Visit note: chain of beauty and physiotherapy salons.

They can't find enough therapists for long back treatments. They want a massage robot: a six-axis arm on a wheeled cart that moves a heated round head over a client lying on a couch. We expect to sell 300 a year. Works cost should stay near EUR 15,000.

What they need:
- The client's back lies about 900 mm above the floor. With the head upright, its centre must reach 600 mm beyond the cart's front wheels.
- The head presses with a steady force of up to 80 N. Its face may not pass 41 °C.
- The arm carries 6 kg at the tool end, and its joints turn at 180 degrees a second. The tool face follows ISO 9409-1-50-4-M6, as they own other tools.
- One therapist moves the machine between rooms, through 800 mm doorways, pushing with up to 200 N. Mass under 130 kg.
- It must not tip when somebody falls against the raised elbow with 120 N, in the working posture.
- Supply is 230 V through an IEC C14 inlet, 1500 W at most.
- Staff will hit the emergency stop with 100 N. After a stop they must be able to free the client by hand. A mains failure must not leave the head pressing on anybody.
- Massage oil gets everywhere and everything is wiped down daily. They ask for IP54.

Our side: we are a mid-sized machine builder with machining, welding, assembly and electrical test in house. Nearby we can buy castings, mouldings, formed and printed plastics, sheet metal, forgings, extrusions, rubber goods, circuit boards and all usual coatings.

The designer's answer:

**What the joints must hold**

The hardest case, within a few N m, is the arm stretched level with the tool pointing outward. I allow 8.6 kg for the upper arm with two joints, 3.3 kg for the forearm, 1.3 kg for each of the last two joints and 2.3 kg for tool flange, sensor and head. Links of 425 and 395 mm, and 206 mm from the wrist to the head's face, put a load on that face 1,026 mm from the shoulder. With 6 kg there, the shoulder (J2) sees 14.4 kg m x 9.81 = 141 N m. If the 6 kg includes head and sensor and is centred 50 mm beyond the tool face, it is about 117 N m.

The elbow (J3) needs about 64 N m. The first wrist joint (J4) has its own worst pose: about 18 N m with 6 kg on the head's face. If the 6 kg includes head and sensor, J4 needs 6 kg x 9.81 x 0.181 m plus 1.3 N m for the last barrel, about 12 N m. Pressing with 80 N at its 98 mm offset takes only 7.8 N m.

**Leaning the arm toward the client**

An upright arm on a level cart top is the obvious layout, and gravity would not load J1. With the mounting face at 850 mm and the head's face at 900 mm, it reaches about 650 mm past the front castors. At the required 600 mm its elbow is bent only 41 degrees. Leaning the base 45 degrees brings the shoulder 68 mm forward and 28 mm lower. Reach becomes about 714 mm and the elbow keeps a 60 degree bend, which leaves more freedom to control force. The price is about 100 N m of gravity on J1, so J1 needs a shoulder-sized joint.

**Two joint sizes**

One size for all six joints would be simplest. Three large barrels in the wrist, each 3.2 kg heavier, add about 80 N m at J2, past any peak I can allow. A third, middle size for the elbow means another set of castings, caps and boards, which works against the cost aim. So J1 to J3 are large and J4 to J6 small.

Each joint has a frameless 48 V motor and a hollow strain-wave gear with its own crossed-roller bearing. The gear's output turns the motor down by 101.
- Large: 1.9 N m x 101 x 0.7 = 134 N m; rated 130, peak 150 N m. A ratio near 50 would give half of that and fail at J2.
- Small: the motor gives 19 N m through the gear, but the gear allows 14 N m; peak 30 N m.
- 180 degrees a second is 30 rpm, or 3,030 rpm at the motor.

A pin brake is cheaper, but lets the arm drop until the pin catches. Above a person I use friction brakes: 3.2 N m x 101 = 323 N m at a large joint, 32 N m at a small one.

**Barrels, tubes and couplings**

The housings are hollow tees. Milling them from solid wastes most of the block, and die-casting tools are heavy for 900 of each size a year. They are sand-cast in A356 with barrel walls of 4.5 and 3.5 mm, then bored. The elbow is cast too. Motor cases, adapter plates, encoder hubs, foot and collars are turned from 6061. Output flanges are 7075. Motor shafts are 42CrMo4, ground where bearings, seals and cam sit.

The upper arm is a 92 x 3 mm tube in 6061. At 150 N m it carries 150,000 / 18,075 mm³ = 8 MPa, perhaps 25 MPa beside its pin hole. Stiffness therefore sets its size. The forearm tube is 76 x 3 mm. Both are sawn, bonded and pinned, so a jig sets length and twist and the saw cut doesn't matter.

At each joint a spigot enters the neighbouring link and eight radial screws grip it. At friction 0.1, eight M5 at 6 kN on a 45 mm radius hold 216 N m; eight M3 at 2 kN on 33 mm hold 53 N m. That covers the joints' allowed peaks of 150 and 30 N m, but a large brake stopping a moving arm can put up to 323 N m on the M5 coupling, which needs more grip before release. A rubber band covers the screws and wipes the gap.

**Leads inside, hose outside**

Power, bus and brake-release leads run through the hollow joints, in bores of 14 and 8 mm. They are gripped at both ends and twist over 124 mm in a large joint and 80 mm in a small one. I keep the supply for heater and sensor out of these narrow bores, which the joint leads' plugs must also pass. It runs in a 32 mm hose that slides through two clamps and ends in a printed PA12 box on the forearm. The cost is range: ±170 degrees on every axis but the elbow, which has ±165.

**Force and heat at the skin**

Motor current could estimate the pressing force, but gear friction blurs it. A 200 N six-axis sensor sits on the ISO face instead. The head is turned stainless steel with an acetal clamping ring. A 40 W foil heats an aluminium disc bonded to the contact plate. Glue and steel are about 0.11 K/W, so at full power the disc runs 4.4 K above the face. With a plain thermostat that opens at 50 °C, the face would reach 50 - 4.4 = 45.6 °C should the control fail at full power, and more at lower power. So an electronic limiter on the disc, with its own thermistor and independent of the controller, cuts the heater off at 40 ± 1 °C. The heat reaches the face through the disc, so the face stays within 41 °C too. A fuse opens at 77 °C. The price is some working warmth: the controller holds the disc at 38 °C, 1 K below the limiter's lowest opening, and at 10 W the face is then at 38 - 1.1 = 36.9 °C.

**A cart that stays upright and fits the door**

The 19 mm steel base plate weighs about 45 kg and serves as ballast. Castors stand on ears outside the covers, with stems 530 mm apart. With wheels and pedals turned outward the cart is about 662 mm wide. A welded S235 frame carries the arm on a 120 x 5 mm square column.

The push handle bolts to a bar on the rear rib. If the rib's 15 mm strut took the whole moment alone, 200 N x 205 mm over 476 mm³ is 86 MPa.

Injection tools for covers this large don't suit 300 pairs a year. Two halves are vacuum-formed in 2.8 mm flame-retardant ABS. The joint caps are needed in repeat and have ribs and bosses, so they are moulded.

**Stop, mains failure and rescue**

The stop button opens a two-channel contactor. For 0.2 s the drives slow down, then the brakes close. A palm button beside it releases all brakes from the battery, so staff can lift the arm away. If the mains fails, the heater goes out and the battery lets the arm lift off the client. Supplies of 1000 and 200 W at 90 % efficiency draw about 1,330 W.

**Building and servicing**

Each joint is built as a cartridge, put in its housing and run in. Modules and tubes are joined on the bench from the base outward. The arm is then lowered onto its foot, and head, hose and covers follow. Under each cap the board comes off first. A puller draws the encoder hub and code disc together, which frees the brake.

**Check against the brief**

- Reach 600 mm: met, about 714 mm.
- 80 N: within the sensor's 200 N and the joints' ratings when pressing along the head, at most 80 N x 0.918 m = 73 N m at J2; steadiness to be tested.
- 41 °C: provided for, even if the control fails, as the limiter stops the heater with the disc at 40 + 1 = 41 °C at the latest; overshoot to be tested.
- 6 kg: met if it includes sensor and head and is centred within 50 mm of the tool face, with 117 N m at J2 and 12 N m at J4, once weighing confirms the masses allowed. On the head's face it asks 141 and 18 N m, above their rated 130 and 14 and below their peaks of 150 and 30, so beyond short moves that is missed. The buyer must say which is meant; the second needs a stronger motor and gear at J2 and a stronger gear at J4.
- 180 degrees a second: not shown at full torque. It takes 3,030 motor rpm, and 600 W at 1.9 N m is 3,016; the large motor's torque curve at 48 V must be checked.
- ISO tool face: met, with four M6 on 50 mm, a 63 mm spigot and a 31.5 mm recess.
- 800 mm doorway: met at 662 mm, with the arm folded in line with the cart.
- 130 kg: the parts add up to roughly 120 kg, over the 105 kg budget, so 15 kg must go or the budget be reset within the 130; to be weighed.
- 200 N on the handle: met, 86 MPa at the strut. A push at one end adds 200 N x 140 mm / 403 mm³ = 69 MPa; S235 yields at 235.
- 120 N on the elbow: estimated at 150 N; to be tested.
- 100 N on the stop: the button sits beside the front rib; cover flex to be tested.
- 230 V, C14, 1500 W: met by the estimate above.
- Freeing the client, mains failure: provided for; to be tested. While the release button is held, J2 can sink at 5 degrees a second, so the force to hold and lift the arm must be worked out; if one person can't manage it, J2 needs a balancing spring.
- IP54: missed on the cart, whose 7 mm vents and fan opening are open. Before release every opening and joint of the covers, the fan opening and the mains inlet must be brought to IP54, to keep oil off the 230 V supplies; this chokes the air, so the temperatures of supplies and battery must then be measured at full load. The model still lacks this sealing. The arm has seals, bands and foam; to be tested.
- Oil and daily wiping: not shown for the ABS covers and caps, which can craze. Screwed samples must survive the salons' oils and cleaners, or the plastic must change.
- EUR 15,000: not costed; the parts list must be priced first. Two joint sizes, sand castings and formed covers serve it.

Weak spots still open: the angled plugs at the tool pass J4's barrel by only 4 mm, to be checked with real plugs. The sliding hose and the twisting leads need a flex test. The acetal ring loses preload when warm. A friction O-ring should keep it from unscrewing, which twisting strokes with a warm, oiled head must still show; otherwise it needs a locking screw.

design.py (build123d, millimetres) builds the pieces and their assembly, and ends with product, the parts list, where each made piece names the folder of its shop programs. Its other words: bodies: what moves as one, the first standing still; joins: how the copies of a body hold; joints: a tree, each at 0 in the pose drawn; couples: gears, screws, belts and cables; cables: drawn only; order: each copy with the way it comes from, and how far; show: about six seconds of the product at work; yearly: how many are made in a year; spec: the ratings, loads, sizes and flows of such a product; drives: what moves each axis; tools: tool points with their payload; tolerances: datums, sizes and fits that matter, by piece. Part 1 of 4:

FILE: design.py
"""Six-axis massage arm with a heated head, on the sloping brow of its cart."""
import functools
import math
from collections import Counter, namedtuple
from types import SimpleNamespace

from build123d import *

# ---------------------------------------------------------------- axes and pose
MOUNT_Z, MOUNT_TILT = 850, 45                  # the mounting face leans toward the couch
BASE_RISE, SHOULDER_OFFSET, UPPER_ARM, ELBOW_OFFSET, FOREARM, WRIST_STEP = 96, 140, 425, 114, 395, 98
POSE = (30, 6, 100, -120, -59, 0)              # J1 to J6
ELBOW_RANGE, HOSE_RANGE, JOINT_SPEED, GEAR_RATIO, PAYLOAD = 165, 170, 180, 101, 6

# ---------------------------------------------------------------- fits and threads
SLIP, CAST_SLIP, BOND, TUBE_BOND = 0.04, 0.08, 0.06, 0.3       # taken off the shaft: pilots, pilots in castings, bonded seats, seats in drawn tube
JOURNAL, RING_FIT = 0.005, 0.02                # a k5 journal is this much over; play of a tail bearing's ring
TRUE_FIT, DISC_PRESS = 0.01, 0.02              # play of the seats that centre the cam (H6/h5); grip of the output's code disc. The cam (H6/p5) and the disc both draw off cold
DISC_BAND = (-0.002, 0.011)                    # limits of the finish-turned seat under the code disc's H6 bore
STRETCH, LIP_PRESS, LIP_W = 0.022, 0.55, 0.6   # a band is moulded this share under its seat, and so much wider than its room: stretching takes 0.14 of that, the rest presses its lip
LEAD_IN, GAP, CAST_R = 0.5, 1, 2.5             # chamfer of seats; air between two links; inside corners of castings
EDGE_BREAK = 0.3                               # turned edges that a hand meets
PITCH = {2.5: 0.45, 3: 0.5, 4: 0.7, 5: 0.8, 6: 1, 8: 1.25, 12: 1.75}
CLEAR = {2.5: 2.9, 3: 3.4, 4: 4.5, 5: 5.5, 6: 6.6, 8: 9}
HEAD_D = {2.5: 4.5, 3: 5.5, 4: 7, 5: 8.5, 6: 10, 8: 13}
HEAD_ROOM = {2.5: 5.2, 3: 6.2, 4: 7.5, 5: 9.5, 6: 11, 8: 14}

# ---------------------------------------------------------------- plugs of the drive boards
# No two kinds mate. A link's plugs pass its cable tube: 13.4 across corners in the 14 bore, 7.5 and 6.4 in the 8 bore, the signal plug first
Plug = namedtuple("Plug", "name poles pitch drill length width height amps")
PLUGS = {p.name: p for p in (Plug("Large plug", 2, 6, 2.2, 10, 12, 6, "30 A, 60 A peak"), Plug("Small plug", 2, 3, 1, 7, 6, 4.5, "10 A, 15 A peak"),
                             Plug("Large motor plug", 3, 5, 1.6, 9, 15, 8, "20 A"), Plug("Small motor plug", 3, 2.5, 1, 7, 8, 5, "6 A"),
                             Plug("Brake plug", 2, 2, 0.7, 6, 5, 4, "2 A"), Plug("Signal plug", 3, 1.25, 0.5, 5, 5.5, 3.2, "3 A"))}
SIGNAL_WIRE, WRIST_FEED_ANGLE = 1.6, 230

# ---------------------------------------------------------------- joint modules
# z runs along the joint's axis from the branch's axis toward the cap
LARGE = SimpleNamespace(
    name="Large", screw=4, fine=3, rated=130, peak=150,
    barrel=122, cast_bore=113, end=-62, branch=118, reach=66, rim=50, rim_slope=11,
    seat=-20, ring_top=-9, pilot=85, lug_r=49, lug_in=44, lug_top=32, lug_w=11, lug_angles=(45, 135, 225, 315),
    gear_d=110, spline_d=85, mesh_d=63.5, out=-64, race=(-56, -33), gear_back=-30, gear_recess=80, cam_back=-44,
    gear_circle=102, gear_angles=range(0, 360, 30), gear_screw=45, out_circle=77, out_count=16, out_screw=16, o_ring=(86, 2), flange_o_ring=(65, 1.5),
    spigot=90, spigot_end=-74, band_seat=114, lip=116, radial=5, radial_screw=12, radial_hole=5.5, radial_room=9, radial_grip=3, dowel_r=41.5, dowel_angle=22.5, mouth=76,
    plate=5, step=1.5, hub=46, seal=(25, 32, 4), nose_seal=(22, 28, 4), nose_tip=19.8, bearing=(25, 37, 7), tail=(17, 23, 4),
    stator=(76, 44, -22, 17), rotor_seat=30, rotor=(-16, 11), shaft_bore=19, flat=0.8, cam_press=0.026, case=84, case_in=20, case_back=30,
    brake=(71, 19), brake_circle=65, brake_screw=25, lead_r=33, lead_way=8, shaft_end=58, tube=(18, 14),
    hub_seat=29, disc_seat=16, code_disc=34.5, pole_ring=(37.5, 43), pole=1.5, board=86, board_hole=(18, 15), board_z=70, spacer_r=39, plug_in=14, plug_out=30,
    register=114.6, cap_wall=2.5, cap_recess=(8, 3), groove=(5.6, 2.2, 1.1), wire=2.6, signal_lane=3, motor_lead=2)
SMALL = SimpleNamespace(
    name="Small", screw=3, fine=2.5, rated=14, peak=30,
    barrel=77, cast_bore=70, end=-38, branch=75, reach=59, rim=32, rim_slope=14,
    seat=-11.5, ring_top=-3.5, pilot=55, lug_r=31.5, lug_in=28, lug_top=16.5, lug_w=8, lug_angles=(60, 180, 300),
    gear_d=70, spline_d=50, mesh_d=35.6, out=-40, race=(-34, -20), gear_back=-17.5, gear_recess=48, cam_back=-27,
    gear_circle=64, gear_angles=[22.5 + a for a in range(0, 360, 45)], gear_screw=30, out_circle=44, out_count=8, out_screw=12, o_ring=(52, 1.5), flange_o_ring=(37, 1),
    spigot=66, spigot_end=-51, band_seat=73, lip=72.8, radial=3, radial_screw=8, radial_hole=3.6, radial_room=6.5, radial_grip=1.5, dowel_r=29.5, dowel_angle=22.5, mouth=60,
    plate=3, step=1.5, hub=31, seal=(17, 23, 3), nose_seal=(15, 21, 3), nose_tip=12.9, bearing=(17, 26, 5), tail=(10, 15, 4),
    stator=(50, 30, -9, 9), rotor_seat=20, rotor=(-6, 6), shaft_bore=12, flat=0.5, cam_press=0.022, case=54, case_in=11, case_back=19,
    brake=(39, 13), brake_circle=33, brake_screw=20, lead_r=21, lead_way=5, shaft_end=38.5, tube=(11, 8),
    hub_seat=22, disc_seat=9.4, code_disc=29.5, pole_ring=(32, 37), pole=1.28, board=56, board_hole=(12, 9), board_z=49, spacer_r=23.5, plug_in=8, plug_out=18,
    register=71.4, cap_wall=2, cap_recess=(6, 2.5), groove=(4, 1.4, 0.5), wire=1.8, signal_lane=1.7, motor_lead=1.2)
CODE_PAIRS, MOTOR_PAIRS, READ_GAP = 32, 10, 1.3            # pole pairs of the output's nonius disc, and of both the rotor and its encoder ring; they pass 0.4 under chips 0.9 high
CASE_PILOT, WASHER_T, SHIM_T = 2.5, 1, 0.5                 # the front bearing's wave washer as fitted; the rear bearing's shim, picked to leave its outer ring no end play
SNAP_RING, SNAP_GROOVE = (1.2, 1.75), (1.3, 0.5)           # the rear bearing's two rings: thick and wide; their grooves: wide and deep
NOSE_LENGTH, NOSE_SLOPE, NOSE_UNDER = 5, 25, 0.05          # a cone leads the shaft into the flange's seal; the seal's track is ground under size, and the cam's flat passes over it
BRAKE_SLOT, BRAKE_AIR, BRAKE_DRIVE = (3, 5.2), 0.1, (5, 3.4)       # the disc's room above the case, and its air each side; the hub's diameter and flats over its bore
DISC_T, HUB_GAP, PULLER_GROOVE = 1.5, 0.5, (2, 1.5)        # the encoder hub runs so far under the code disc, and draws it off by a groove so wide and deep
BUSH_STEM, BUSH_RIM, BUSH_PLAY, BUSH_PRESS = 12, (1, 0.7), 1, 0.2      # the leads' bush: its reach under the board, its rim's width and height, its play in the tube, its grip in the board
INSERT_LENGTH, INSERT_RIM, INSERT_PRESS, INSERT_SLIT = 8, 1.5, 0.6, 0.4        # the slit insert that grips the leads at the tube's output end
for m in (LARGE, SMALL):
    m.socket_end = m.end - GAP                             # end face of the link that takes the output
    m.radial_z = (m.socket_end + m.spigot_end) / 2
    m.out_angles = [(k + 0.5) * 360 / m.out_count for k in range(m.out_count)]
    m.plate_back = m.gear_back + m.plate
    m.front_bearing = m.plate_back + CASE_PILOT - m.bearing[2]
    m.rear_bearing = m.case_back - SHIM_T - m.bearing[2]
    m.seal_z = m.front_bearing - WASHER_T - 1 - m.seal[2]
    m.nose_z = m.out - NOSE_LENGTH                         # floor of the output flange's recess for the shaft's nose
    m.brake_seat = m.case_back + 2                         # the shaft's shoulder for the brake's hub
    m.shaft_tip = m.bearing[0] - 1                         # shaft ends, for the cam and the brake
    m.tail_z = m.shaft_end + 1
    m.hub_low = m.case_back + m.brake[1] + 0.5
    m.magnet_top = m.board_z - READ_GAP
    m.cup_z = m.tail_z + m.tail[2] - 2.5                   # the encoder hub's shoulder for the motor's ring
    m.power_plug, m.motor_plug = PLUGS[f"{m.name} plug"], PLUGS[f"{m.name} motor plug"]
RADIAL_ANGLES, RADIAL_CHAMFER = range(0, 360, 45), 5.8     # the large joints' holes are chamfered to clear the fillet under an M5 head
TAIL_FLOAT, HUB_SCREW = 1, (3, 5)                          # the cable tube slides so far in its tail bearing; the encoder hub's set screw
BRAKE_ANGLES, SPACER_ANGLES, LEAD_ANGLE = (60, 180, 300), (45, 135, 225, 315), 90
DOWEL, DOWEL_IN, DOWEL_LENGTH = 3, 4, 6                    # clocking pin of each coupling
BOARD_T, BAND_T, SMALL_GEAR_ROOM = 1.6, 2, 70.8
LARGE_CAP_TOP, TALL_CAP_TOP, SHORT_CAP_TOP, CAP_DRAFT, CAP_BEAD, CAP_SCREW = 92, 81, 61, 1.5, 3, 6
GASKET_T, GASKET_GAP = 1.5, 1                              # foam under each cap's rim, squeezed by a third when the bosses seat
GUIDE_ANGLES, GUIDE_DEPTH, GUIDE_T, GUIDE_PLAY = (30, 150, 210, 330), 4, 1.2, 0.15      # ribs in each cap that enter the housing's register

# ---------------------------------------------------------------- links
FOOT_D, FOOT_T, FOOT_CIRCLE, FOOT_SINK, FOOT_DOWEL = 150, 12, 132, 6, 6       # under the shell
FOOT_FLOOR, FOOT_SOCKET, FOOT_SEAL = (-84, -92), 25, (4, 15, 22)               # the floor that carries the arm's socket; foam round the neck: thick, from, to
BRANCH_PILOT, BRANCH_PILOT_DEPTH, BRANCH_MOUTH, BRANCH_CIRCLE = 92, 3, 86, 102
BRANCH_ANGLES, BRANCH_DOWEL_ANGLE = range(15, 360, 30), 30
RING_ANGLES, RING_GRIP = [a for a in BRANCH_ANGLES if a % 45], 6.5
UPPER_TUBE, UPPER_WALL, COLLAR_FLANGE, COLLAR_WAIST, COLLAR_LENGTH, COLLAR_GRIP, COLLAR_FLOOR = 92, 3, 14, 108, 37, 8, 6      # a steeper waist where the counterbores come out
TUBE_PIN, COLLAR_PIN_Z = 4, 11                             # a pin secures each bonded end of a tube, on the far side
TUBE_PIN_HOLE, TUBE_END_GAP = 4.5, 0.4                     # a jig sets length and twist while the bond cures; pin and shoulder leave the sawn tube free
UPPER_LENGTH = UPPER_ARM - 2 * (LARGE.reach + COLLAR_FLOOR + TUBE_END_GAP)
FORE_TUBE, FORE_WALL, ELBOW_REACH, ELBOW_BRANCH, ELBOW_BACK, FORE_SPIGOT, FORE_PIN_IN = 76, 3, 63, 77, 46, 24, 6
FORE_COLLAR_TOP = SMALL.end + 4
FORE_LENGTH = FOREARM - WRIST_STEP - FORE_COLLAR_TOP - ELBOW_REACH - 2 * TUBE_END_GAP

# ---------------------------------------------------------------- tool flange and head, z as in J6
FLANGE_FACE, FLANGE_SPIGOT, FLANGE_RISE, FLANGE_RECESS, FLANGE_RECESS_DEPTH, FLANGE_CIRCLE = -102.5, 63, 6.5, 31.5, 6.2, 50   # ISO 9409-1-50-4-M6
DIAGONALS, SQUARES = (45, 135, 225, 315), (0, 90, 180, 270)
TOOL_D, TOOL_FLOOR, TOOL_SOCKET_Z, TOOL_SOCKET_ANGLES, HEAD_SOCKET_Z, HEAD_SOCKET_ANGLE = 75, -88, -63, (66, 122), -130, 95      # on the far side, between the radial screws
PLUG_RISE, PLUG_REACH = 13, 22                             # the angled plugs' leads run so far over the wall; the plugs stay 4 clear of J4's barrel
SENSOR_END, SENSOR_GRIP, SENSOR_GROOVE, SENSOR_LEAD = -120, 9, -105, TOOL_SOCKET_ANGLES[1]
COUPLING_FLOOR, COUPLING_END, HEAD_PILOT, LOCK_THREAD = -124, -157, 64, 80
HEAD_DIAMETER, LOCK_TOP, LOCK_WAIST, LOCK_END, HEAD_FLANGE, HEAD_NECK = 96, -137, -153, -171, -163, 72
CONTACT_TOP, CONTACT_SKIRT, CONTACT_END, HEAD_END, TIP, SCALLOPS, SCALLOP_D = -173, -188, -202, -195, -206, 12, 12.7
PLATE_RIM, PLATE_D, PAD_D, PIN_BLOCK_D, PIN_CIRCLE = 3, 69.4, 20, 28, 10
PLATE_FLOOR, HEATER_D, SPREADER_T, FOIL_T = 2.5, 52, 2, 0.8        # the heater's foil lies on an aluminium disc, which is bonded to the contact plate
PILOT_TOP, KEY, KEY_Z, KEY_ANGLE, KEY_REACH = -141, 4, -153.5, 45, 2      # the key enters its keyway 14.5 before the head seats, the thread only 13 before
BLOCK_RECESS, PEG, PEG_R = 1.5, 3, 12.5                    # both contact blocks sit in a seat and are clocked by a peg
HEAD_BORE, HEAD_O_RING, HEAD_SQUEEZE, HEAD_SEAL_Z = 64, (60, 2), 0.15, -190.5      # the seal keeps massage oil from the heater
PRY_NOTCH = (8, 1.5)                                       # two in the body's end take a blade under the plate's rim
HEAD_LEAD_IN = (0.8, 3)                                    # wide and long: the O-ring has passed the notches before the cone squeezes it
NECK_THREAD_TOP, NECK_RELIEF = CONTACT_TOP - 9, (HEAD_NECK - 2.4, 2.5)      # where the contact ring's thread ends, and the body's relief behind it: diameter and width
FRICTION_O_RING = (69, 1.8)                                # it lies in that relief and drags in the ring's bore, so a twisting stroke can't undo the warm ring
CONTACT_BORE, CONTACT_LEAD_IN = HEAD_NECK + 0.4, (0.6, 2)  # the ring's plain bore, and the cone that leads it over that O-ring: wide and long
HEAD_CABLE, CLIP_Z, CLIP_ANGLE, CLIP_T, CLIP_W = 6, -72, 100, 1.2, 10      # a clip takes the cable's pull ahead of the force sensor
SENSOR_CABLE, LEAD_CLIP_ANGLE = 4.5, 46                    # a second clip keeps the thin cable's pull off its plug

# ---------------------------------------------------------------- hose and its fittings
HOSE, CLAMP_W, CLAMP_BAND, CLAMP_NECK, UPPER_CLAMP_X, UPPER_HOSE, UPPER_CLAMP_TURN, FORE_CLAMP_X, FORE_HOSE = 32, 12, 2.5, 16, 238, 102, -23, 78, 67
EYE_BORE, EYE_WALL, EYE_FLARE = HOSE + 3, 2.5, 1.5        # the hose slides in each clamp's eye, and swings in its flared mouths
BOX_START, BOX_BODY, BOX_END, BOX_TOP, BOX_HALF, BOX_WALL, BOX_STRAP, BOX_LEAD, LEAD_GLAND, SLIT = 214, 240, 316, 86, 20, 2.5, (261, 285), 50, 8, 2
BOX_RIBS, BOX_BITE = (220, 230), 0.3                       # two ribs in the box's neck hold the hose against a pull
BOX_BLOCK = (246, 260)                                     # the terminal block on which the hose's cores end
BOX_SCREWS = ((77, 290), (46, 273), (-45, 273))            # out from the forearm's axis, along it

# ---------------------------------------------------------------- cart
SHELL_HALF, SHELL_HEM, SHELL_WALL, SHELL_R, SHELL_DRAFT, BROW_RISE = 240, 121, 2.8, 45, 3, 21
FRONT_AT, FRONT_LEAN, TOP_AT, TOP_FALL, BACK_AT, BACK_LEAN = (-178, 0, 597), 6.5, (80, 0, 962), 15, (420, 0, 860), 3
CHEEK = ((69, -175, 947), (48, -SHELL_HALF, 782), (-138, -215, 738))     # corners of the facet beside the brow
BROW_PAD = (220, 0.8, 1.6)                                 # a low round pad about the foot: its diameter, and the rise and run of its edge
CORNER_AT, CORNER_TURN = (-95, -SHELL_HALF, 590), 40
RECESS, RECESS_DEPTH, RECESS_RUN, RECESS_R, RECESS_BLEND, SEAM = (5, 318, 290, 700), 22, 62, 30, 20, 0.6       # two formed halves with a seam on the middle plane
NECK_HOLE, STOP_AT, RELEASE_AT, INLET_Z, INLET_WINDOW = 122, (30, 580), (85, 580), 155, (64, 44)       # the buttons' y and z
START_AT, SWITCH_AT, SWITCH_BLOCK = (80, 740), (80, 620), (48, 12, 70)      # start button and main switch on the back, y and z; the switch's block: square, from and to
HOSE_AT, HOSE_STAND, HOSE_DROP = (150, 540), 34, 50        # the hose's elbow on the far side, far below the shoulder's sweep: x and z, how far it stands out and down
HANDLE_Z, HANDLE_SPAN, HANDLE_FOOT, HANDLE_GRIP, HANDLE_REACH, HANDLE_BAR = 810, 280, 22, 28, (75, 75), (320, 30)      # push handle on the back; its grip lies so far up and out
SHELL_HOLE, SHELL_WASHER = 6, (12, 4.3, 1)                 # wide holes take up the scatter of forming and welding; the screws get 0.6 N m
VENTS = [(x, z) for x in range(190, 271, 16) for z in range(600, 681, 16)]
CASTOR_H, WHEEL_D, WHEEL_W, CASTOR_TRAIL, CASTOR_STEM = 100, 75, 26, 24, (12, 15)
CASTOR_X, CASTOR_Y, EAR_W, EAR_R = (-185, 390), 265, 44, 10      # on ears outside the shells, where a foot reaches the pedals; 150 N on the elbow doesn't tip the cart, whichever way the wheels trail
CASTORS = [(x, side * CASTOR_Y) for x in CASTOR_X for side in (-1, 1)]
BASE_X, BASE_HALF, BASE_T, BASE_CORNER, BASE_R, BASE_CHAMFER = (-218, 440), 233, 19.05, (74, 61), 15, 0.5
BASE_TOP = CASTOR_H + BASE_T
ARM_PLATE, ARM_PLATE_T, ARM_PLATE_HOLE, COLUMN, COLUMN_WALL, COLUMN_HOLE_Z, GROMMET = (200, 170), BASE_T, 40, 120, 5, 735, 25
COLUMN_X = ARM_PLATE_T * math.sin(math.radians(MOUNT_TILT))
COLUMN_TOP = MOUNT_Z - ARM_PLATE_T * math.cos(math.radians(MOUNT_TILT))
POST, POST_WALL, POST_TOP, POST_HOLES, SHELF_T, RAIL_HOLE = 30, 4, 700, (330, 490, 660), 3.04, 160
POST_X, POST_Y = (COLUMN_X + (COLUMN + POST) / 2, 300), SHELL_HALF - RECESS_DEPTH - SHELL_WALL - POST / 2
RAIL_Z, SHELF_Z = POST_TOP - POST / 2 - 5, POST_TOP - 5
SHELL_SCREWS = [(x, z) for x in POST_X for z in POST_HOLES if x == POST_X[1] or z != POST_HOLES[2]]
FAN_AT, FAN, FAN_T, FAN_HOLES, FAN_BORE = (-120, 0), 120, 25, 105, 114
EARTH_X, EARTH_YS = 374, (60, -67, 80)                     # bare spots for the earth of the inlet and of each supply
RIB_T, RIB_W, RIB_PLAY, RIB_START, RIB_END = 12.7, 24, 1.5, 85, 310     # two ribs back the shells' seam, from the arm plate down
SEAM_TAPE, BOOT_WALL, BOOT_LENGTH = (12, 2), 1.5, 48       # foam on the ribs seals the seam against spills; a boot covers the inlet's terminals
BOOT_TIE = (3.6, 1.1, 0.2)                                 # wide, thick, and how far it bites into the boot
BRACKET_X, BRACKET_T, BRACKET_W, BRACKET_H, BRACKET_FOOT, BRACKET_HOLES, INLET = 440, 1.9, 80, 66, 45, ((408, -25), (408, 25)), (48, 28)
LUG, LUG_T = 12, 2                                         # mounting lugs of the electrical units
Case = namedtuple("Case", "x y z length width height")     # middle of the underside, and size
UNITS = {"Drive supply": Case(220, -115, BASE_TOP, 215, 115, 50), "Control supply": Case(220, 120, BASE_TOP, 160, 97, 30),
         "Contactor": Case(200, 0, BASE_TOP, 70, 45, 70), "Brake resistor": Case(0, -130, BASE_TOP, 120, 40, 20), "Backup battery": Case(-10, 130, BASE_TOP, 150, 90, 75),
         "Arm controller": Case(195, -45, SHELF_Z + SHELF_T, 150, 170, 65), "Therapy controller": Case(195, 105, SHELF_Z + SHELF_T, 150, 90, 50)}

# ---------------------------------------------------------------- frames of the links
ALONG_X = Rot(0, 90, 0)
MOUNT = Pos(0, 0, MOUNT_Z) * Rot(0, -MOUNT_TILT, 0)
LARGE_BRANCH = Pos(LARGE.reach, 0, 0) * ALONG_X
SMALL_BRANCH = Pos(WRIST_STEP, 0, 0) * ALONG_X * Rot(0, 0, 180 - SMALL.dowel_angle)
FOOT = MOUNT * Pos(0, 0, BASE_RISE)
J1 = FOOT * Rot(0, 0, POSE[0] - 90)
RING = J1 * Pos(SHOULDER_OFFSET, 0, 0) * ALONG_X
J2 = RING * Rot(0, 0, 180 + POSE[1])
J3 = J2 * Pos(UPPER_ARM, 0, 0) * Rot(0, 0, 180)
ELBOW_SOCKET = Pos(0, 0, ELBOW_OFFSET) * Rot(0, 0, 22.5)
ELBOW = J2 * Pos(UPPER_ARM, 0, -ELBOW_OFFSET) * Rot(0, 0, POSE[2])
J4 = ELBOW * Pos(FOREARM, 0, 0) * Rot(0, 180, 0)
J5 = J4 * Rot(0, 0, POSE[3]) * Pos(0, 0, -WRIST_STEP) * Rot(0, -90, 0)
J6 = J5 * Rot(0, 0, POSE[4]) * Pos(0, 0, -WRIST_STEP) * Rot(0, -90, 0)
TOOL = J6 * Rot(0, 0, POSE[5])
HOUSINGS = (J1, J2, J3, J4, J5, J6)
OUTPUTS = (FOOT, RING, ELBOW * ELBOW_SOCKET, J5 * SMALL_BRANCH, J6 * SMALL_BRANCH, TOOL)
MODULES = (LARGE,) * 3 + (SMALL,) * 3
TWISTS = (-POSE[0], -POSE[1], *POSE[2:])                   # of each joint's leads, which lie straight in the middle of its range
INSERTS = [housing * Rot(0, 0, twist) for housing, twist in zip(HOUSINGS, TWISTS)]
TO_HOSE = Location(Plane(origin=(0, 0, 0), x_dir=(0, -1, 0), z_dir=(1, 0, 0)))     # z along a tube, x toward the hose

# ================================================================ features
Drilling = namedtuple("Drilling", "at along d depth kind through sink countersink pitch", defaults=("plain", True, None, 0, 0))
UP, DOWN = Vector(0, 0, 1), Vector(0, 0, -1)
BELOW = (Align.CENTER, Align.CENTER, Align.MAX)
ABOVE = (Align.CENTER, Align.CENTER, Align.MIN)


def sin(angle):
    return math.sin(math.radians(angle))


def cos(angle):
    return math.cos(math.radians(angle))


def on_circle(r, angle, z=0):
    return Vector(r * cos(angle), r * sin(angle), z)


def corners(profile):
    """A turned profile (diameter, z[, chamfer]) as points (radius, z)."""
    points, out = [Vector(p[0] / 2, p[1]) for p in profile], []
    for k, p in enumerate(points):
        sides = (points[k - 1], points[(k + 1) % len(points)])
        out += [p + (q - p).normalized() * profile[k][2] for q in sides] if len(profile[k]) > 2 else [p]
    return [(p.X, p.Y) for p in out]


def turned(profile):
    """The half section of a round piece, to be revolved about Z."""
    return Face(Wire.make_polygon([(r, 0, z) for r, z in corners(profile)]))


def ring(outside, inside, z0, z1):
    return [(inside, z0), (outside, z0), (outside, z1), (inside, z1)]


def round_piece(profile, holes=()):
    with BuildPart() as piece:
        revolve(turned(profile), Axis.Z)
        drill(holes)
    return piece.part


def core_size(hole):
    """Diameter and full depth of the drill that goes before the tap or reamer."""
    pitch = hole.pitch or PITCH.get(hole.d)
    if hole.kind == "tap":
        return round(hole.d - pitch, 2 if hole.d < 3.5 else 1), hole.depth + (0 if hole.through else 2 * pitch)
    if hole.kind == "ream":
        return hole.d - 0.2, hole.depth + (0 if hole.through else 0.6)
    return hole.d, hole.depth


def drill(holes):
    """Cuts the holes into the piece that is being built."""
    cutters = []
    for hole in holes:
        core, deep = core_size(hole)
        mouth = [(hole.d, 0.5)]
        if hole.sink:
            wide, low = hole.sink
            edge = [(hole.countersink, -low), (hole.d, (hole.d - hole.countersink) / 2 - low)] if hole.countersink else [(hole.d, -low)]
            mouth = [(wide, 0.5), (wide, -low), *edge]
        floor = [(0, -deep)] if hole.through else [(core, -hole.depth)] * (core < hole.d) + [(core, -deep)] * (deep > hole.depth) + [(0, -deep - 0.3 * core)]
        cutter = Solid.revolve(turned([(0, mouth[0][1]), *mouth, (hole.d, -hole.depth), *floor]), 360, Axis.Z)
        cutters.append(cutter.moved(mouth_of(hole)))
    if cutters:
        add(cutters, mode=Mode.SUBTRACT)


def mouth_of(hole, depth=0):
    """The hole's mouth, or a place so deep below it: z points out of the hole."""
    return Location(Plane(origin=Vector(hole.at) + Vector(hole.along) * depth, z_dir=-Vector(hole.along)))


def seat_of(hole):
    return mouth_of(hole, hole.sink[1] if hole.sink else 0)


def moved(holes, place):
    turn = Location((0, 0, 0), place.orientation)
    return [h._replace(at=(place * Pos(h.at)).position, along=(turn * Pos(h.along)).position) for h in holes]


def circle_of(diameter, angles, z, along, d, depth, **how):
    return [Drilling(on_circle(diameter / 2, a, z), along, d, depth, **how) for a in angles]


def radial(diameter, angles, z, d, depth, **how):
    return [Drilling(on_circle(diameter / 2, a, z), on_circle(-1, a), d, depth, **how) for a in angles]


def rim_plane(m, lift=0):
    """The slanted seam between a housing and its cap."""
    return Plane(Pos(0, 0, m.rim + lift) * Rot(0, -m.rim_slope, 0))


# ================================================================ the coupling between two links
def socket_profile(m):
    """Band seat, end face and pilot bore of a link that takes a joint's output."""
    return [(m.band_seat, m.spigot_end), (m.band_seat, m.socket_end, LEAD_IN), (m.spigot, m.socket_end, LEAD_IN), (m.spigot, m.spigot_end)]


def socket_screws(m):
    """Flat heads in holes with 0.25 or 0.3 of play a side, so pilot, shoulder and dowel alone place the link. The screws draw the socket onto its close spigot,
    and friction carries the torque."""
    wall = (m.band_seat - m.spigot) / 2
    return radial(m.band_seat, RADIAL_ANGLES, m.radial_z, m.radial_hole, wall + 0.5, sink=(m.radial_room, wall - m.radial_grip), countersink=RADIAL_CHAMFER * (m is LARGE))


def spigot_diameter(m):
    """A spigot is g6 in its H7 socket."""
    return m.spigot - RING_FIT


def socket_dowel(m, **how):
    return circle_of(2 * m.dowel_r, [m.dowel_angle], m.spigot_end, DOWN, DOWEL + 0.1, 3, **{"through": False, **how})


def spigot_threads(m, depth=None, through=False):
    return radial(spigot_diameter(m), RADIAL_ANGLES, m.radial_z, m.radial, depth or m.radial_screw - m.radial_grip + 1.3, kind="tap", through=through)


def spigot_dowel(m):
    return circle_of(2 * m.dowel_r, [m.dowel_angle], m.spigot_end, UP, DOWEL, DOWEL_IN, kind="ream", through=False)


def band_profile(m):
    """As moulded: it stretches onto its seat, and its greased lip wipes the housing's end face."""
    top, inside, outside, lip = m.end - 0.7, round(m.band_seat * (1 - STRETCH), 1), m.band_seat + 2 * BAND_T, m.end + LIP_PRESS
    return [(inside, m.spigot_end), (outside, m.spigot_end, 0.5), (outside, top), (m.lip + LIP_W, lip), (m.lip - LIP_W, lip), (inside, top)]


def make_large_band():
    return round_piece(band_profile(LARGE))


def make_small_band():
    return round_piece(band_profile(SMALL))


# ================================================================ housings
def gear_threads(m):
    return circle_of(m.gear_circle, m.gear_angles, m.seat, UP, m.screw, m.ring_top - m.seat, kind="tap")


def lug_threads(m):
    return circle_of(2 * m.lug_r, m.lug_angles, m.lug_top + 1, DOWN, m.fine, 8, kind="tap", through=False, sink=(round(1.2 * HEAD_D[m.fine], 1), 1))


def branch_threads():
    """The four that lie nearest to the barrel's axis run through its wall."""
    near = [a for a in BRANCH_ANGLES if abs(sin(a)) < 0.3]
    blind = circle_of(BRANCH_CIRCLE, [a for a in BRANCH_ANGLES if a not in near], 0, DOWN, LARGE.screw, 11, kind="tap", through=False)
    return moved(blind + circle_of(BRANCH_CIRCLE, near, 0, DOWN, LARGE.screw, 12.5, kind="tap"), LARGE_BRANCH)


def branch_dowel():
    return moved(circle_of(BRANCH_CIRCLE, [BRANCH_DOWEL_ANGLE], 0, DOWN, DOWEL, DOWEL_IN, kind="ream", through=False), LARGE_BRANCH)


def housing_skin(m, stock=0):
    """Barrel and branch, with the founder's stock on their ends."""
    with BuildPart() as skin:
        with Locations((0, 0, m.end - stock)):
            Cylinder(m.barrel / 2, 2 * m.barrel, align=ABOVE)
        split(bisect_by=rim_plane(m, stock - GASKET_GAP), keep=Keep.BOTTOM)
        with BuildSketch(Plane.YZ):
            Circle(m.branch / 2)
        extrude(amount=m.reach + stock)
        fillet(skin.edges().filter_by(GeomType.BSPLINE), CAST_R)
    return skin.part


def housing_room(m, stock=0, run_out=5):
    """What the core leaves free: gear room, motor room, and the cable way into the branch."""
    gear_room = m.cast_bore if m is LARGE else SMALL_GEAR_ROOM - 2 * stock
    top, register, ledge = m.rim + 12 + run_out, m.register - 2 * stock, cap_register(m)[0][1]
    mouth = [(m.cast_bore, ledge), (register, ledge + stock), (register, top)] if stock else [(m.cast_bore, top)]
    barrel = [(0, m.end - run_out), (gear_room, m.end - run_out), (gear_room, m.seat - stock), (m.pilot - 2 * stock, m.seat - stock),
              (m.pilot - 2 * stock, m.ring_top), (m.cast_bore, m.ring_top), *mouth, (0, top)]
    with BuildPart() as way:
        if m is LARGE:
            flare = [(0, 0), (m.branch - 12, 0), (m.branch - 12, 42), (BRANCH_MOUTH, m.reach - 14), (BRANCH_MOUTH, m.reach + run_out), (0, m.reach + run_out)]
            revolve(turned(flare).moved(ALONG_X), Axis.X)
        else:
            with BuildSketch(Plane.YZ):
                Circle(m.mouth / 2)
                with Locations((0, m.dowel_r - 4)):
                    Rectangle(m.mouth, m.mouth, align=(Align.CENTER, Align.MIN), mode=Mode.SUBTRACT)      # pad for the clocking pin
            extrude(amount=m.reach + run_out)
        with Locations((0, 0, m.ring_top)):
            Cylinder(m.barrel / 2, m.barrel, align=BELOW, mode=Mode.SUBTRACT)
    with BuildPart() as room:
        revolve(turned(barrel), Axis.Z)
        rounded = [(m.cast_bore, m.ring_top)] + [(gear_room, m.seat - stock)] * (stock > 0)
        fillet([e for e in room.edges().filter_by(GeomType.CIRCLE) if (round(2 * e.radius, 3), round(e.arc_center.Z, 3)) in rounded], CAST_R if m is LARGE else 1.2)
        add(way.part)
        with BuildSketch(Plane.XY.offset(m.lug_top + 1)):
            with PolarLocations(m.lug_in + m.lug_w / 2, len(m.lug_angles), m.lug_angles[0]):
                Circle(m.lug_w / 2)
                Rectangle(m.barrel / 5, m.lug_w, align=(Align.MIN, Align.CENTER))
        extrude(amount=-12, mode=Mode.SUBTRACT)                                                           # lugs for the cap's spacers
    return room.part


def make_large_housing():
    m = LARGE
    with BuildPart() as housing:
        add(housing_skin(m))
        add(housing_room(m), mode=Mode.SUBTRACT)
        pilot = [(0, -BRANCH_PILOT_DEPTH), (BRANCH_PILOT, -BRANCH_PILOT_DEPTH), (BRANCH_PILOT, -LEAD_IN), (BRANCH_PILOT + 4 * LEAD_IN, LEAD_IN), (0, LEAD_IN)]
        revolve(turned(pilot).moved(LARGE_BRANCH), Axis.X, mode=Mode.SUBTRACT)
        revolve(turned(pilot_lead_in(m)), Axis.Z, mode=Mode.SUBTRACT)
        revolve(turned(cap_register(m)), Axis.Z, mode=Mode.SUBTRACT)
        drill(gear_threads(m) + lug_threads(m) + branch_threads() + branch_dowel())
    return housing.part


def pilot_lead_in(m):
    return [(0, m.seat - LEAD_IN), (m.pilot + 4 * LEAD_IN, m.seat - LEAD_IN), (m.pilot - 2 * LEAD_IN, m.seat + 2 * LEAD_IN), (0, m.seat + 2 * LEAD_IN)]


def cap_register(m):
    return ring(m.register, 0, m.lug_top + 2, m.barrel)


def socket_cut(m):
    """What is milled off a cast socket."""
    return [(0, m.spigot_end), (0, m.socket_end + 3), (m.band_seat + 20, m.socket_end + 3), (m.band_seat + 20, m.spigot_end), *socket_profile(m)]


def make_small_housing():
    m = SMALL
    with BuildPart() as housing:
        add(housing_skin(m))
        add(housing_room(m), mode=Mode.SUBTRACT)
        revolve(turned(socket_cut(m)).moved(SMALL_BRANCH), Axis.X, mode=Mode.SUBTRACT)
        revolve(turned(pilot_lead_in(m)), Axis.Z, mode=Mode.SUBTRACT)
        revolve(turned(cap_register(m)), Axis.Z, mode=Mode.SUBTRACT)
        drill(gear_threads(m) + lug_threads(m) + moved(socket_screws(m) + socket_dowel(m), SMALL_BRANCH))
    return housing.part


# ================================================================ caps
def cap_radius(m, z):
    return m.barrel / 2 - (z - m.rim) * math.tan(math.radians(CAP_DRAFT)) - 0.2


def cap_floor(m, top):
    """Underside of the screw bosses."""
    return top - m.cap_recess[1] - 2


def cap_room(m, top):
    low, wall = m.rim - 20, m.cap_wall
    with BuildPart() as room:
        revolve(turned([(0, low), (2 * (cap_radius(m, low) - wall), low), (2 * (cap_radius(m, top - wall) - wall), top - wall), (0, top - wall)]), Axis.Z)
        fillet(room.edges().sort_by(Axis.Z)[-1], 1)
        with Locations((0, 0, cap_floor(m, top))):
            with PolarLocations(m.lug_r, len(m.lug_angles), m.lug_angles[0]):
                Cone(m.cap_recess[0] / 2 + 1.6, m.cap_recess[0] / 2 + 1.8, m.cap_recess[1] + 1, align=ABOVE, mode=Mode.SUBTRACT)
    return room.part


def cap_guide(m, top, angle):
    """A rib down the cap's wall; its tapered toe stands below the rim."""
    inner, toe, wall = m.register / 2 - 2, m.register / 2 - GUIDE_PLAY, m.barrel / 2 - m.cap_wall
    rim = m.rim + toe * cos(angle) * math.tan(math.radians(m.rim_slope))
    low, high = rim - GUIDE_DEPTH, top - m.cap_wall + 0.5
    place = Rot(0, 0, angle)

    def section(z, r0, r1):
        half = GUIDE_T / 2 + (z - low) * math.tan(math.radians(0.55))
        return Face(Wire.make_polygon([(r0, -half, z), (r1, -half, z), (r1, half, z), (r0, half, z)])).moved(place)

    def face_at(z):
        return inner - (z - low) * math.tan(math.radians(CAP_DRAFT))
    with BuildPart() as web:
        loft([section(z, face_at(z), wall + 1 - (z - m.rim) * math.tan(math.radians(CAP_DRAFT))) for z in (low, high)], ruled=True)
        split(bisect_by=rim_plane(m), keep=Keep.TOP)
    with BuildPart() as guide:
        loft([section(z, face_at(z), r) for z, r in ((low, toe - 0.8), (low + 1.2, toe - 0.06), (rim + 1, toe))], ruled=True)
        add(web.part)
    return guide.part


def cap_grooves(m, top, hand):
    """Middle and length of each groove: full ones each side of a plain field, short ones at one end of the field."""
    pitch, width, _ = m.groove
    field, out = cap_radius(m, top) - 5, []
    count = int((field - 2) / pitch)
    for k in range(-count, count + 1):
        x, half = k * pitch, math.sqrt(field ** 2 - (k * pitch) ** 2)
        y0 = -half if abs(k) > 2 else 0.55 * field + x
        if abs(k) > 2 or m is LARGE:
            out.append(((x, (y0 + half) / 2 * hand), half - y0))
    return out


def cap(m, top, hand=1):
    low = m.rim - 20
    with BuildPart() as bead:
        revolve(turned([(0, low), (2 * cap_radius(m, low) + 1.4, low), (2 * cap_radius(m, top) + 1.4, top), (0, top)]), Axis.Z)
        split(bisect_by=rim_plane(m, CAP_BEAD), keep=Keep.BOTTOM)
    with BuildPart() as lid:
        revolve(turned([(0, low), (2 * cap_radius(m, low), low), (2 * cap_radius(m, top), top), (0, top)]), Axis.Z)
        fillet(lid.edges().sort_by(Axis.Z)[-1], m.cap_wall)
        add(bead.part)
        split(bisect_by=rim_plane(m), keep=Keep.TOP)
        add(cap_room(m, top), mode=Mode.SUBTRACT)
        add([cap_guide(m, top, angle) for angle in GUIDE_ANGLES])
        with BuildSketch(Plane.XY.offset(top)):
            for middle, length in cap_grooves(m, top, hand):
                with Locations(middle):
                    SlotOverall(length, m.groove[1], rotation=90)
        extrude(amount=-m.groove[2], mode=Mode.SUBTRACT)
        drill(cap_holes(m, top))
    return lid.part


def cap_holes(m, top):
    return circle_of(2 * m.lug_r, m.lug_angles, top, DOWN, CLEAR[m.fine], top - cap_floor(m, top), sink=m.cap_recess)


def make_shoulder_cap():
    return cap(LARGE, LARGE_CAP_TOP)


def make_elbow_cap():
    return cap(LARGE, LARGE_CAP_TOP, hand=-1)


def make_wrist_cap():
    return cap(SMALL, TALL_CAP_TOP)


def make_tool_cap():
    return cap(SMALL, SHORT_CAP_TOP)


def gasket_ovals(m):
    """Length and width of the outline and of the hole: they follow the slanted rim."""
    return [(round(d / cos(m.rim_slope), 1), d) for d in (m.barrel - 0.4, m.register + 0.2)]


def cap_gasket(m):
    outline, hole = gasket_ovals(m)
    with BuildPart() as gasket:
        with BuildSketch():
            SlotOverall(*outline)
            SlotOverall(*hole, mode=Mode.SUBTRACT)
        extrude(amount=GASKET_T)
    return gasket.part


def make_large_cap_gasket():
    return cap_gasket(LARGE)


def make_small_cap_gasket():
    return cap_gasket(SMALL)


# ================================================================ the drive cartridge
# The rear bearing locates the motor shaft both ways: its outer ring lies between a snap ring and the brake, its inner ring between a shoulder and a snap ring. The front bearing floats.
# For service the board comes off and the hub's set screw comes out. A puller in the hub's groove bears on the tube's end: the hub's rim meets the code disc's steel back,
# before the tail bearing does, and draws it off. The brake is then free, and the output flange draws out with its tube and opens the gear
def gear_holes(m, z, along, depth):
    return circle_of(m.gear_circle, m.gear_angles, z, along, CLEAR[m.screw], depth)


def case_groove(m):
    """Diameter, from and to of the groove for the rear bearing's outer snap ring."""
    low = m.rear_bearing - SNAP_RING[0]
    return m.bearing[1] + 2 * SNAP_GROOVE[1], low, low + SNAP_GROOVE[0]


def motor_case_profile(m):
    stator, _, _, stator_top = m.stator
    seat, (groove, low, high) = m.bearing[1] + TRUE_FIT, case_groove(m)
    return [(stator, m.plate_back, 0.3), (m.gear_d, m.plate_back, 0.3), (m.gear_d, m.seat, LEAD_IN), (m.pilot - CAST_SLIP, m.seat),
            (m.pilot - CAST_SLIP, m.ring_top - 2), (m.case, m.ring_top), (m.case, m.case_back, LEAD_IN), (seat, m.case_back, 0.3), (seat, high), (groove, high), (groove, low), (seat, low),
            (seat, m.case_in, 0.3), (stator - 3, m.case_in), (stator - 3, stator_top), (stator, stator_top)]


def motor_case_holes(m):
    wall = m.case_back - m.case_in
    return (gear_holes(m, m.seat, DOWN, m.seat - m.plate_back)
            + circle_of(m.brake_circle, BRAKE_ANGLES, m.case_back, DOWN, m.fine, wall, kind="tap")
            + circle_of(2 * m.spacer_r, SPACER_ANGLES, m.case_back, DOWN, m.fine, 2 * m.fine + 1, kind="tap", through=False))


def lead_way_depth(m):
    return m.case_back - m.case_in + 0.5


def motor_case(m):
    with BuildPart() as case:
        revolve(turned(motor_case_profile(m)), Axis.Z)
        with BuildSketch(Plane.XY.offset(m.case_back)):
            with Locations(on_circle(m.lead_r + m.case / 8, LEAD_ANGLE)):
                SlotCenterToCenter(m.case / 4, m.lead_way, rotation=LEAD_ANGLE)          # the motor's leads leave under the brake
        extrude(amount=-lead_way_depth(m), mode=Mode.SUBTRACT)
        drill(motor_case_holes(m))
    return case.part


def make_large_motor_case():
    return motor_case(LARGE)


def make_small_motor_case():
    return motor_case(SMALL)


def adapter_profile(m):
    """Between gear and motor: a pilot for each, the shaft seal, and the front bearing on its wave washer."""
    shaft, bearing, _ = m.bearing
    front, back, pilot, floor = m.seal_z - 1, m.plate_back + CASE_PILOT, m.gear_back - m.step, m.front_bearing - WASHER_T
    return [(shaft + 2, front), (m.hub, front, LEAD_IN), (m.hub, pilot), (m.gear_recess - TRUE_FIT, pilot, 0.3), (m.gear_recess - TRUE_FIT, m.gear_back),
            (m.gear_d, m.gear_back, 0.3), (m.gear_d, m.plate_back, 0.3), (m.stator[0] - TRUE_FIT, m.plate_back), (m.stator[0] - TRUE_FIT, back, 0.3),
            (bearing + TRUE_FIT, back, LEAD_IN), (bearing + TRUE_FIT, floor), (m.seal[1], floor, 0.3), (m.seal[1], m.seal_z), (shaft + 2, m.seal_z)]


def o_ring_groove(size):
    """Middle diameter, width and depth: a quarter of the cord is squeezed."""
    bore, cord = size
    return bore + cord, 1.4 * cord, 0.75 * cord


def adapter_plate(m):
    middle, width, depth = o_ring_groove(m.o_ring)
    with BuildPart() as plate:
        revolve(turned(adapter_profile(m)), Axis.Z)
        revolve(turned(ring(middle + width, middle - width, m.gear_back, m.gear_back + depth)), Axis.Z, mode=Mode.SUBTRACT)
        drill(gear_holes(m, m.gear_back, UP, m.plate))
    return plate.part


def make_large_adapter_plate():
    return adapter_plate(LARGE)


def make_small_adapter_plate():
    return adapter_plate(SMALL)


def nose_cone(m, stock=0):
    """Diameter of the flange seal's track, and where its lead-in ends."""
    track = m.nose_seal[0] - NOSE_UNDER + 2 * stock
    return track, m.nose_z + 0.5 + (track - m.nose_tip) / 2 / math.tan(math.radians(NOSE_SLOPE))


def journals(m):
    """Diameter, from and to of the ground seats for both seals, both bearings and the cam."""
    d = m.bearing[0] + JOURNAL
    return (*nose_cone(m), m.out + 1), (d, m.cam_back, m.front_bearing + m.bearing[2]), (d, m.rear_bearing, m.brake_seat), (m.shaft_tip + m.cam_press, m.out + 1, m.cam_back)


def shaft_groove(m):
    """Diameter, from and to of the groove for the rear bearing's inner snap ring."""
    high = m.rear_bearing + m.bearing[2] + SNAP_RING[0]
    return m.bearing[0] - 2 * SNAP_GROOVE[1], high - SNAP_GROOVE[0], high


def motor_shaft_profile(m, stock=0):
    (nose, cone), journal, (groove, low, high) = nose_cone(m, stock), m.bearing[0] + JOURNAL + 2 * stock, shaft_groove(m)
    cam, tip, seat, collar = m.shaft_tip + m.cam_press + 2 * stock, m.shaft_tip - SLIP, m.rotor_seat - BOND, m.rotor_seat + 3
    end, front = m.nose_z + 0.5, m.front_bearing + m.bearing[2]
    return [(m.shaft_bore, end, 0.1), (m.nose_tip, end), (nose, cone), (nose, m.out + 1), (cam, m.out + 1, 0.3), (cam, m.cam_back), (journal, m.cam_back, 0.2), (journal, front), (seat, front, 0.3),
            (seat, m.rotor[0] - 2), (collar, m.rotor[0] - 2, 0.3), (collar, m.rotor[0], 0.3), (seat, m.rotor[0]), (seat, m.rear_bearing, LEAD_IN), (journal, m.rear_bearing),
            (journal, low), (groove, low), (groove, high), (journal, high), (journal, m.brake_seat, 0.2), (tip, m.brake_seat), (tip, m.shaft_end, 0.4), (m.shaft_bore, m.shaft_end, 0.2)]


def shaft_flats(m):
    """From and to, along the shaft, of the flats that drive the cam and the brake's hub."""
    return (m.out + 1, m.cam_back - 1), (m.brake_seat + 1, m.shaft_end)


def motor_shaft(m):
    with BuildPart() as shaft:
        revolve(turned(motor_shaft_profile(m)), Axis.Z)
        for z0, z1 in shaft_flats(m):
            with Locations((m.shaft_tip / 2 - m.flat, 0, z0)):
                Box(3, m.shaft_tip, z1 - z0, align=(Align.MIN, Align.CENTER, Align.MIN), mode=Mode.SUBTRACT)
    return shaft.part


def make_large_motor_shaft():
    return motor_shaft(LARGE)


def make_small_motor_shaft():
    return motor_shaft(SMALL)


def output_flange_profile(m):
    spigot, tube, (nose, seal, width) = spigot_diameter(m), m.tail[0], m.nose_seal
    return [(tube, m.spigot_end, LEAD_IN), (spigot, m.spigot_end, 0.8), (spigot, m.out + 1.5, 0.3), (m.spline_d, m.out + 1.5, 0.4), (m.spline_d, m.out),
            (seal, m.out, LEAD_IN), (seal, m.out - width), (nose + 1, m.out - width), (nose + 1, m.nose_z), (tube, m.nose_z, 0.2)]


def output_holes(m):
    return circle_of(m.out_circle, m.out_angles, m.spigot_end, UP, CLEAR[m.screw], m.out - m.spigot_end, sink=(HEAD_ROOM[m.screw], 4.5))


def output_flange(m):
    """It shuts the gear's grease in: an O-ring to the circular spline, a lip seal to the motor shaft."""
    middle, width, depth = o_ring_groove(m.flange_o_ring)
    with BuildPart() as flange:
        revolve(turned(output_flange_profile(m)), Axis.Z)
        revolve(turned(ring(middle + width, middle - width, m.out - depth, m.out)), Axis.Z, mode=Mode.SUBTRACT)
        drill(output_holes(m) + spigot_dowel(m) + spigot_threads(m))
    return flange.part


def make_large_output_flange():
    return output_flange(LARGE)


def make_small_output_flange():
    return output_flange(SMALL)


def disc_shoulder(m):
    """Where the code disc stops on the cable tube; this sets its air gap."""
    return m.tail_z + m.tail[2] + TAIL_FLOAT


def cable_tube_profile(m):
    (outside, inside), seat = m.tube, m.tail[0]
    return [(inside, m.spigot_end, 0.3), (seat - BOND, m.spigot_end, 0.3), (seat - BOND, m.nose_z), (outside, m.nose_z), (outside, m.tail_z - TAIL_FLOAT),
            (seat - RING_FIT, m.tail_z - TAIL_FLOAT), (seat - RING_FIT, disc_shoulder(m)), (m.disc_seat + DISC_PRESS, disc_shoulder(m)),
            (m.disc_seat + DISC_PRESS, m.magnet_top, 0.2), (inside, m.magnet_top, 0.2)]


def make_large_cable_tube():
    return round_piece(cable_tube_profile(LARGE))


def make_small_cable_tube():
    return round_piece(cable_tube_profile(SMALL))


def puller_groove(m):
    """Diameter of its floor, from and to."""
    width, depth = PULLER_GROOVE
    return m.hub_seat + 4 - 2 * depth, m.cup_z - 1.2 - width, m.cup_z - 1.2

def encoder_hub_profile(m):
    """Turns with the motor: carries the motor's magnet ring and the cable tube's tail bearing."""
    bearing, (groove, low, high) = m.tail[1], puller_groove(m)
    top, seat, body = m.magnet_top - DISC_T - HUB_GAP, m.hub_seat - BOND, m.hub_seat + 4
    return [(m.shaft_tip, m.hub_low, 0.3), (body, m.hub_low, 0.3), (body, low), (groove, low), (groove, high), (body, high), (body, m.cup_z, 0.3), (seat, m.cup_z), (seat, top, 0.3),
            (bearing + RING_FIT, top, 0.3), (bearing + RING_FIT, m.tail_z), (bearing - 1.5, m.tail_z), (bearing - 1.5, m.shaft_end), (m.shaft_tip, m.shaft_end)]


def hub_thread(m):
    return radial(m.hub_seat + 4, [0], (m.hub_low + m.shaft_end) / 2, HUB_SCREW[0], (m.hub_seat + 4 - m.shaft_tip) / 2 + 0.3, kind="tap")


def make_large_encoder_hub():
    return round_piece(encoder_hub_profile(LARGE), hub_thread(LARGE))


def make_small_encoder_hub():
    return round_piece(encoder_hub_profile(SMALL), hub_thread(SMALL))


def drive_board(m):
    with BuildPart() as board:
        with BuildSketch():
            Circle(m.board / 2)
            SlotOverall(*m.board_hole, mode=Mode.SUBTRACT)
            with PolarLocations(m.spacer_r, len(SPACER_ANGLES), SPACER_ANGLES[0]):
                Circle(m.fine / 2 + 0.1, mode=Mode.SUBTRACT)
            for plug, place in headers(m).values():
                with Locations([tuple((place * Pos(pin)).position)[:2] for pin in plug_pins(plug)]):
                    Circle(plug.drill / 2, mode=Mode.SUBTRACT)
        extrude(amount=BOARD_T)
    return board.part


def make_large_drive_board():
    return drive_board(LARGE)


def make_small_drive_board():
    return drive_board(SMALL)


def lead_holes(m):
    """Place and diameter of the three leads in a cable tube."""
    return [((0, side * m.power_plug.pitch / 2), m.wire) for side in (1, -1)] + [((m.signal_lane, 0), SIGNAL_WIRE)]


def lead_bush_skin(m):
    """An oblong head that can't turn in the board, a rim that takes the pull, and a stem that hangs free in the turning tube."""
    top, (wide, high) = m.board_z + BOARD_T, BUSH_RIM
    with BuildPart() as skin:
        with BuildSketch(Plane.XY.offset(top)):
            SlotOverall(*(size + 2 * wide for size in m.board_hole))
        extrude(amount=high)
        with BuildSketch(Plane.XY.offset(top)):
            SlotOverall(*(size + BUSH_PRESS for size in m.board_hole))
        extrude(amount=-BOARD_T - 0.6)
        chamfer(skin.faces().sort_by(Axis.Z)[0].edges(), 0.4)
        with Locations((0, 0, m.board_z)):
            Cylinder((m.tube[1] - BUSH_PLAY) / 2, BUSH_STEM, align=BELOW)
        chamfer(skin.faces().sort_by(Axis.Z)[0].edges(), 0.3)
    return skin.part


def lead_bush(m):
    """The made-up leads are bonded into it with silicone: their twist and pull end here, short of the plugs, and it keeps them off the tube's mouth."""
    top, throat = m.board_z + BOARD_T, m.tube[1] - BUSH_PLAY - 1.6
    floor = top + m.power_plug.height / 2 - 3.1 * m.wire                      # where the leads have come round their bend
    with BuildPart() as bush:
        add(lead_bush_skin(m))
        for z, size in ((floor, (throat, throat - 0.2)), (m.board_z, (throat + 0.2, throat)), (top + BUSH_RIM[1], (m.board_hole[0], m.board_hole[1] - 2))):
            with BuildSketch(Plane.XY.offset(z)):
                SlotOverall(*size)
        loft(ruled=True, mode=Mode.SUBTRACT)
        drill([Drilling(Vector(*spot, floor), DOWN, d, BUSH_STEM) for spot, d in lead_holes(m)])
    return bush.part


def make_large_lead_bush():
    return lead_bush(LARGE)


def make_small_lead_bush():
    return lead_bush(SMALL)


def plug_pins(plug):
    return [Vector(1.8 - plug.length / 2, ((plug.poles - 1) / 2 - k) * plug.pitch) for k in range(plug.poles)]


def headers(m):
    """Kind and place of each plug on the board; x points the way its wires leave."""
    top, signal = Pos(0, 0, m.board_z + BOARD_T), PLUGS["Signal plug"]

    def inward(plug, angle):
        return plug, top * Rot(0, 0, angle + 180) * Pos(-m.plug_in - plug.length / 2, 0, 0)

    def outward(plug, angle, y=0):
        return plug, top * Rot(0, 0, angle) * Pos(m.plug_out + plug.length / 2, y, 0)
    found = {"tube power": inward(m.power_plug, 180), "branch power": outward(m.power_plug, 0), "motor": outward(m.motor_plug, LEAD_ANGLE),
             "brake": outward(PLUGS["Brake plug"], -LEAD_ANGLE), "tube signal": inward(signal, 0),
             "branch signal": outward(signal, 0, -(m.power_plug.width + signal.width) / 2 - 1)}
    return found | ({"wrist power": inward(SMALL.power_plug, WRIST_FEED_ANGLE)} if m is LARGE else {})


def fitted_plugs(k):
    """J3 feeds the wrist through its fused header; the 48 V ends at J6."""
    unused = {2: ["tube power"], 5: ["tube power"]}.get(k, ["wrist power"])
    return {use: found for use, found in headers(MODULES[k]).items() if use not in unused}


# ================================================================ bought parts of a joint
def race_ridge(m, play):
    """The crossed rollers, drawn as one ridge."""
    middle, size = sum(m.race) / 2, m.screw / 2
    return [(m.spline_d + play, middle - size - play), (m.spline_d + 2 * size + 2 * play, middle), (m.spline_d + play, middle + size + play)]


def make_output_bearing(m):
    inside = m.spline_d + 0.1
    return round_piece([(inside, m.race[0]), *race_ridge(m, 0.1), (inside, m.race[1]), (m.gear_d, m.race[1]), (m.gear_d, m.race[0], 0.3)],
                       gear_holes(m, m.race[0], UP, m.race[1] - m.race[0]))


def spline_threads(m):
    return circle_of(m.out_circle, m.out_angles, m.out, UP, m.screw, m.out_screw - 3, kind="tap", through=False)


def make_circular_spline(m):
    outside, teeth, back = m.spline_d - SLIP, m.out + 2.5 * m.screw, m.race[1] - 0.8
    return round_piece([(m.mesh_d + 0.2, m.out), (outside, m.out, 0.4), (outside, m.race[0]), *race_ridge(m, 0), (outside, back),
                        (m.mesh_d + 2, back), (m.mesh_d + 2, teeth), (m.mesh_d + 0.2, teeth)], spline_threads(m))


def make_flexspline(m):
    inside, skin = m.mesh_d - 1.2, m.race[1] + 0.6
    return round_piece([(inside, m.out + 1), (m.mesh_d, m.out + 1), (m.mesh_d, m.race[1]), (m.gear_d, m.race[1]), (m.gear_d, m.gear_back),
                        (m.gear_recess, m.gear_back), (m.gear_recess, skin), (inside, skin)], gear_holes(m, m.race[1], UP, m.gear_back - m.race[1]))


def with_flat(m, profile, z0, z1):
    """A hub whose bore has the shaft's flat from z0 to z1."""
    with BuildPart() as hub:
        revolve(turned(profile), Axis.Z)
        with Locations((m.shaft_tip / 2 - m.flat + 0.02, 0, z0)):
            Box(m.flat + 0.2, 2 * math.sqrt(m.flat * m.shaft_tip), z1 - z0, align=(Align.MIN, Align.CENTER, Align.MIN))
    return hub.part


def make_wave_generator(m):
    cam, back, hub = m.mesh_d - 1.3, m.out + 2.5 * m.screw, m.shaft_tip + 7
    return with_flat(m, [(m.shaft_tip, m.out + 1), (cam, m.out + 1), (cam, back), (hub, back), (hub, m.cam_back), (m.shaft_tip, m.cam_back)], m.out + 1, m.cam_back - 1.5)


def make_stator(m):
    outside, inside, z0, z1 = m.stator
    return round_piece([(inside, z0), (outside - BOND, z0, 1), (outside - BOND, z1, 0.4), (inside, z1)])


def make_rotor(m):
    return round_piece(ring(m.stator[1] - 1, m.rotor_seat, *m.rotor))


def raceway(size, play):
    """The inner ring's outside, with the groove in which the balls run."""
    bore, outside, width = size
    land = 0.68 * bore + 0.32 * outside + play
    return [(land, 0.3 * width), (land - 0.2 * width, width / 2), (land, 0.7 * width)]


def make_inner_ring(size):
    (bore, _, width), groove = size, raceway(size, 0)
    return round_piece([(bore, 0, 0.3), (groove[0][0], 0), *groove, (groove[0][0], width), (bore, width, 0.3)])


def make_outer_ring(size):
    """With the balls, drawn as one ridge, and the shields."""
    (bore, outside, width), balls = size, raceway(size, 0.08)
    inner, land = balls[0][0], 0.32 * bore + 0.68 * outside
    return round_piece([(land, 0), (outside, 0, 0.3), (outside, width, 0.3), (land, width), (land, width - 0.3), (inner, width - 0.3), *balls[::-1], (inner, 0.3), (land, 0.3)])


def make_wave_washer(m):
    return round_piece(ring(m.bearing[1] - 0.4, m.bearing[1] - 3, 0, WASHER_T))


def make_bearing_shim(m):
    return round_piece(ring(m.bearing[1] - 0.2, m.bearing[1] - 3, 0, SHIM_T))


def make_snap_ring(groove, side):
    """A flat ring without lugs, for a shaft (side 1) or a bore (-1); it lies on its groove's floor."""
    thick, wide = SNAP_RING
    with BuildPart() as snap:
        revolve(turned(ring(groove + 2 * side * wide, groove, 0, thick)), Axis.Z)
        Box(groove, 2, 4 * thick, align=(Align.MAX, Align.CENTER, Align.CENTER), mode=Mode.SUBTRACT)
    return snap.part


def make_lead_insert(m):
    """It goes over the leads by its slits, which shut on them as it is pressed into the tube."""
    bore, z = m.tube[1], m.spigot_end
    with BuildPart() as insert:
        revolve(turned([(0, z - INSERT_RIM), (bore + 3, z - INSERT_RIM), (bore + 3, z), (bore + INSERT_PRESS, z), (bore + INSERT_PRESS, z + INSERT_LENGTH, 0.6), (0, z + INSERT_LENGTH)]), Axis.Z)
        with BuildSketch(Plane.XY.offset(z - INSERT_RIM)):
            for (x, y), d in lead_holes(m):
                with Locations((x, y)):
                    Circle(d / 2)
                    Rectangle(bore, INSERT_SLIT, rotation=math.degrees(math.atan2(y, x)), align=(Align.MIN, Align.CENTER))
        extrude(amount=INSERT_RIM + INSERT_LENGTH, mode=Mode.SUBTRACT)
    return insert.part


def make_shaft_seal(size):
    """Its back is z = 0; its lip looks toward the grease."""
    shaft, outside, width = size
    return round_piece([(shaft + 1, 0), (outside, 0), (outside, width), (outside - 1.6, width), (outside - 1.6, 1), (shaft + 2, 1), (shaft + 1.4, width), (shaft - 0.1, width - 0.6)])


def make_o_ring(size):
    with BuildPart() as seal:
        Torus(sum(size) / 2, size[1] / 2)
    return seal.part


def brake_holes(m):
    top = m.case_back + m.brake[1]
    return circle_of(m.brake_circle, BRAKE_ANGLES, top, DOWN, CLEAR[m.fine], m.brake[1])
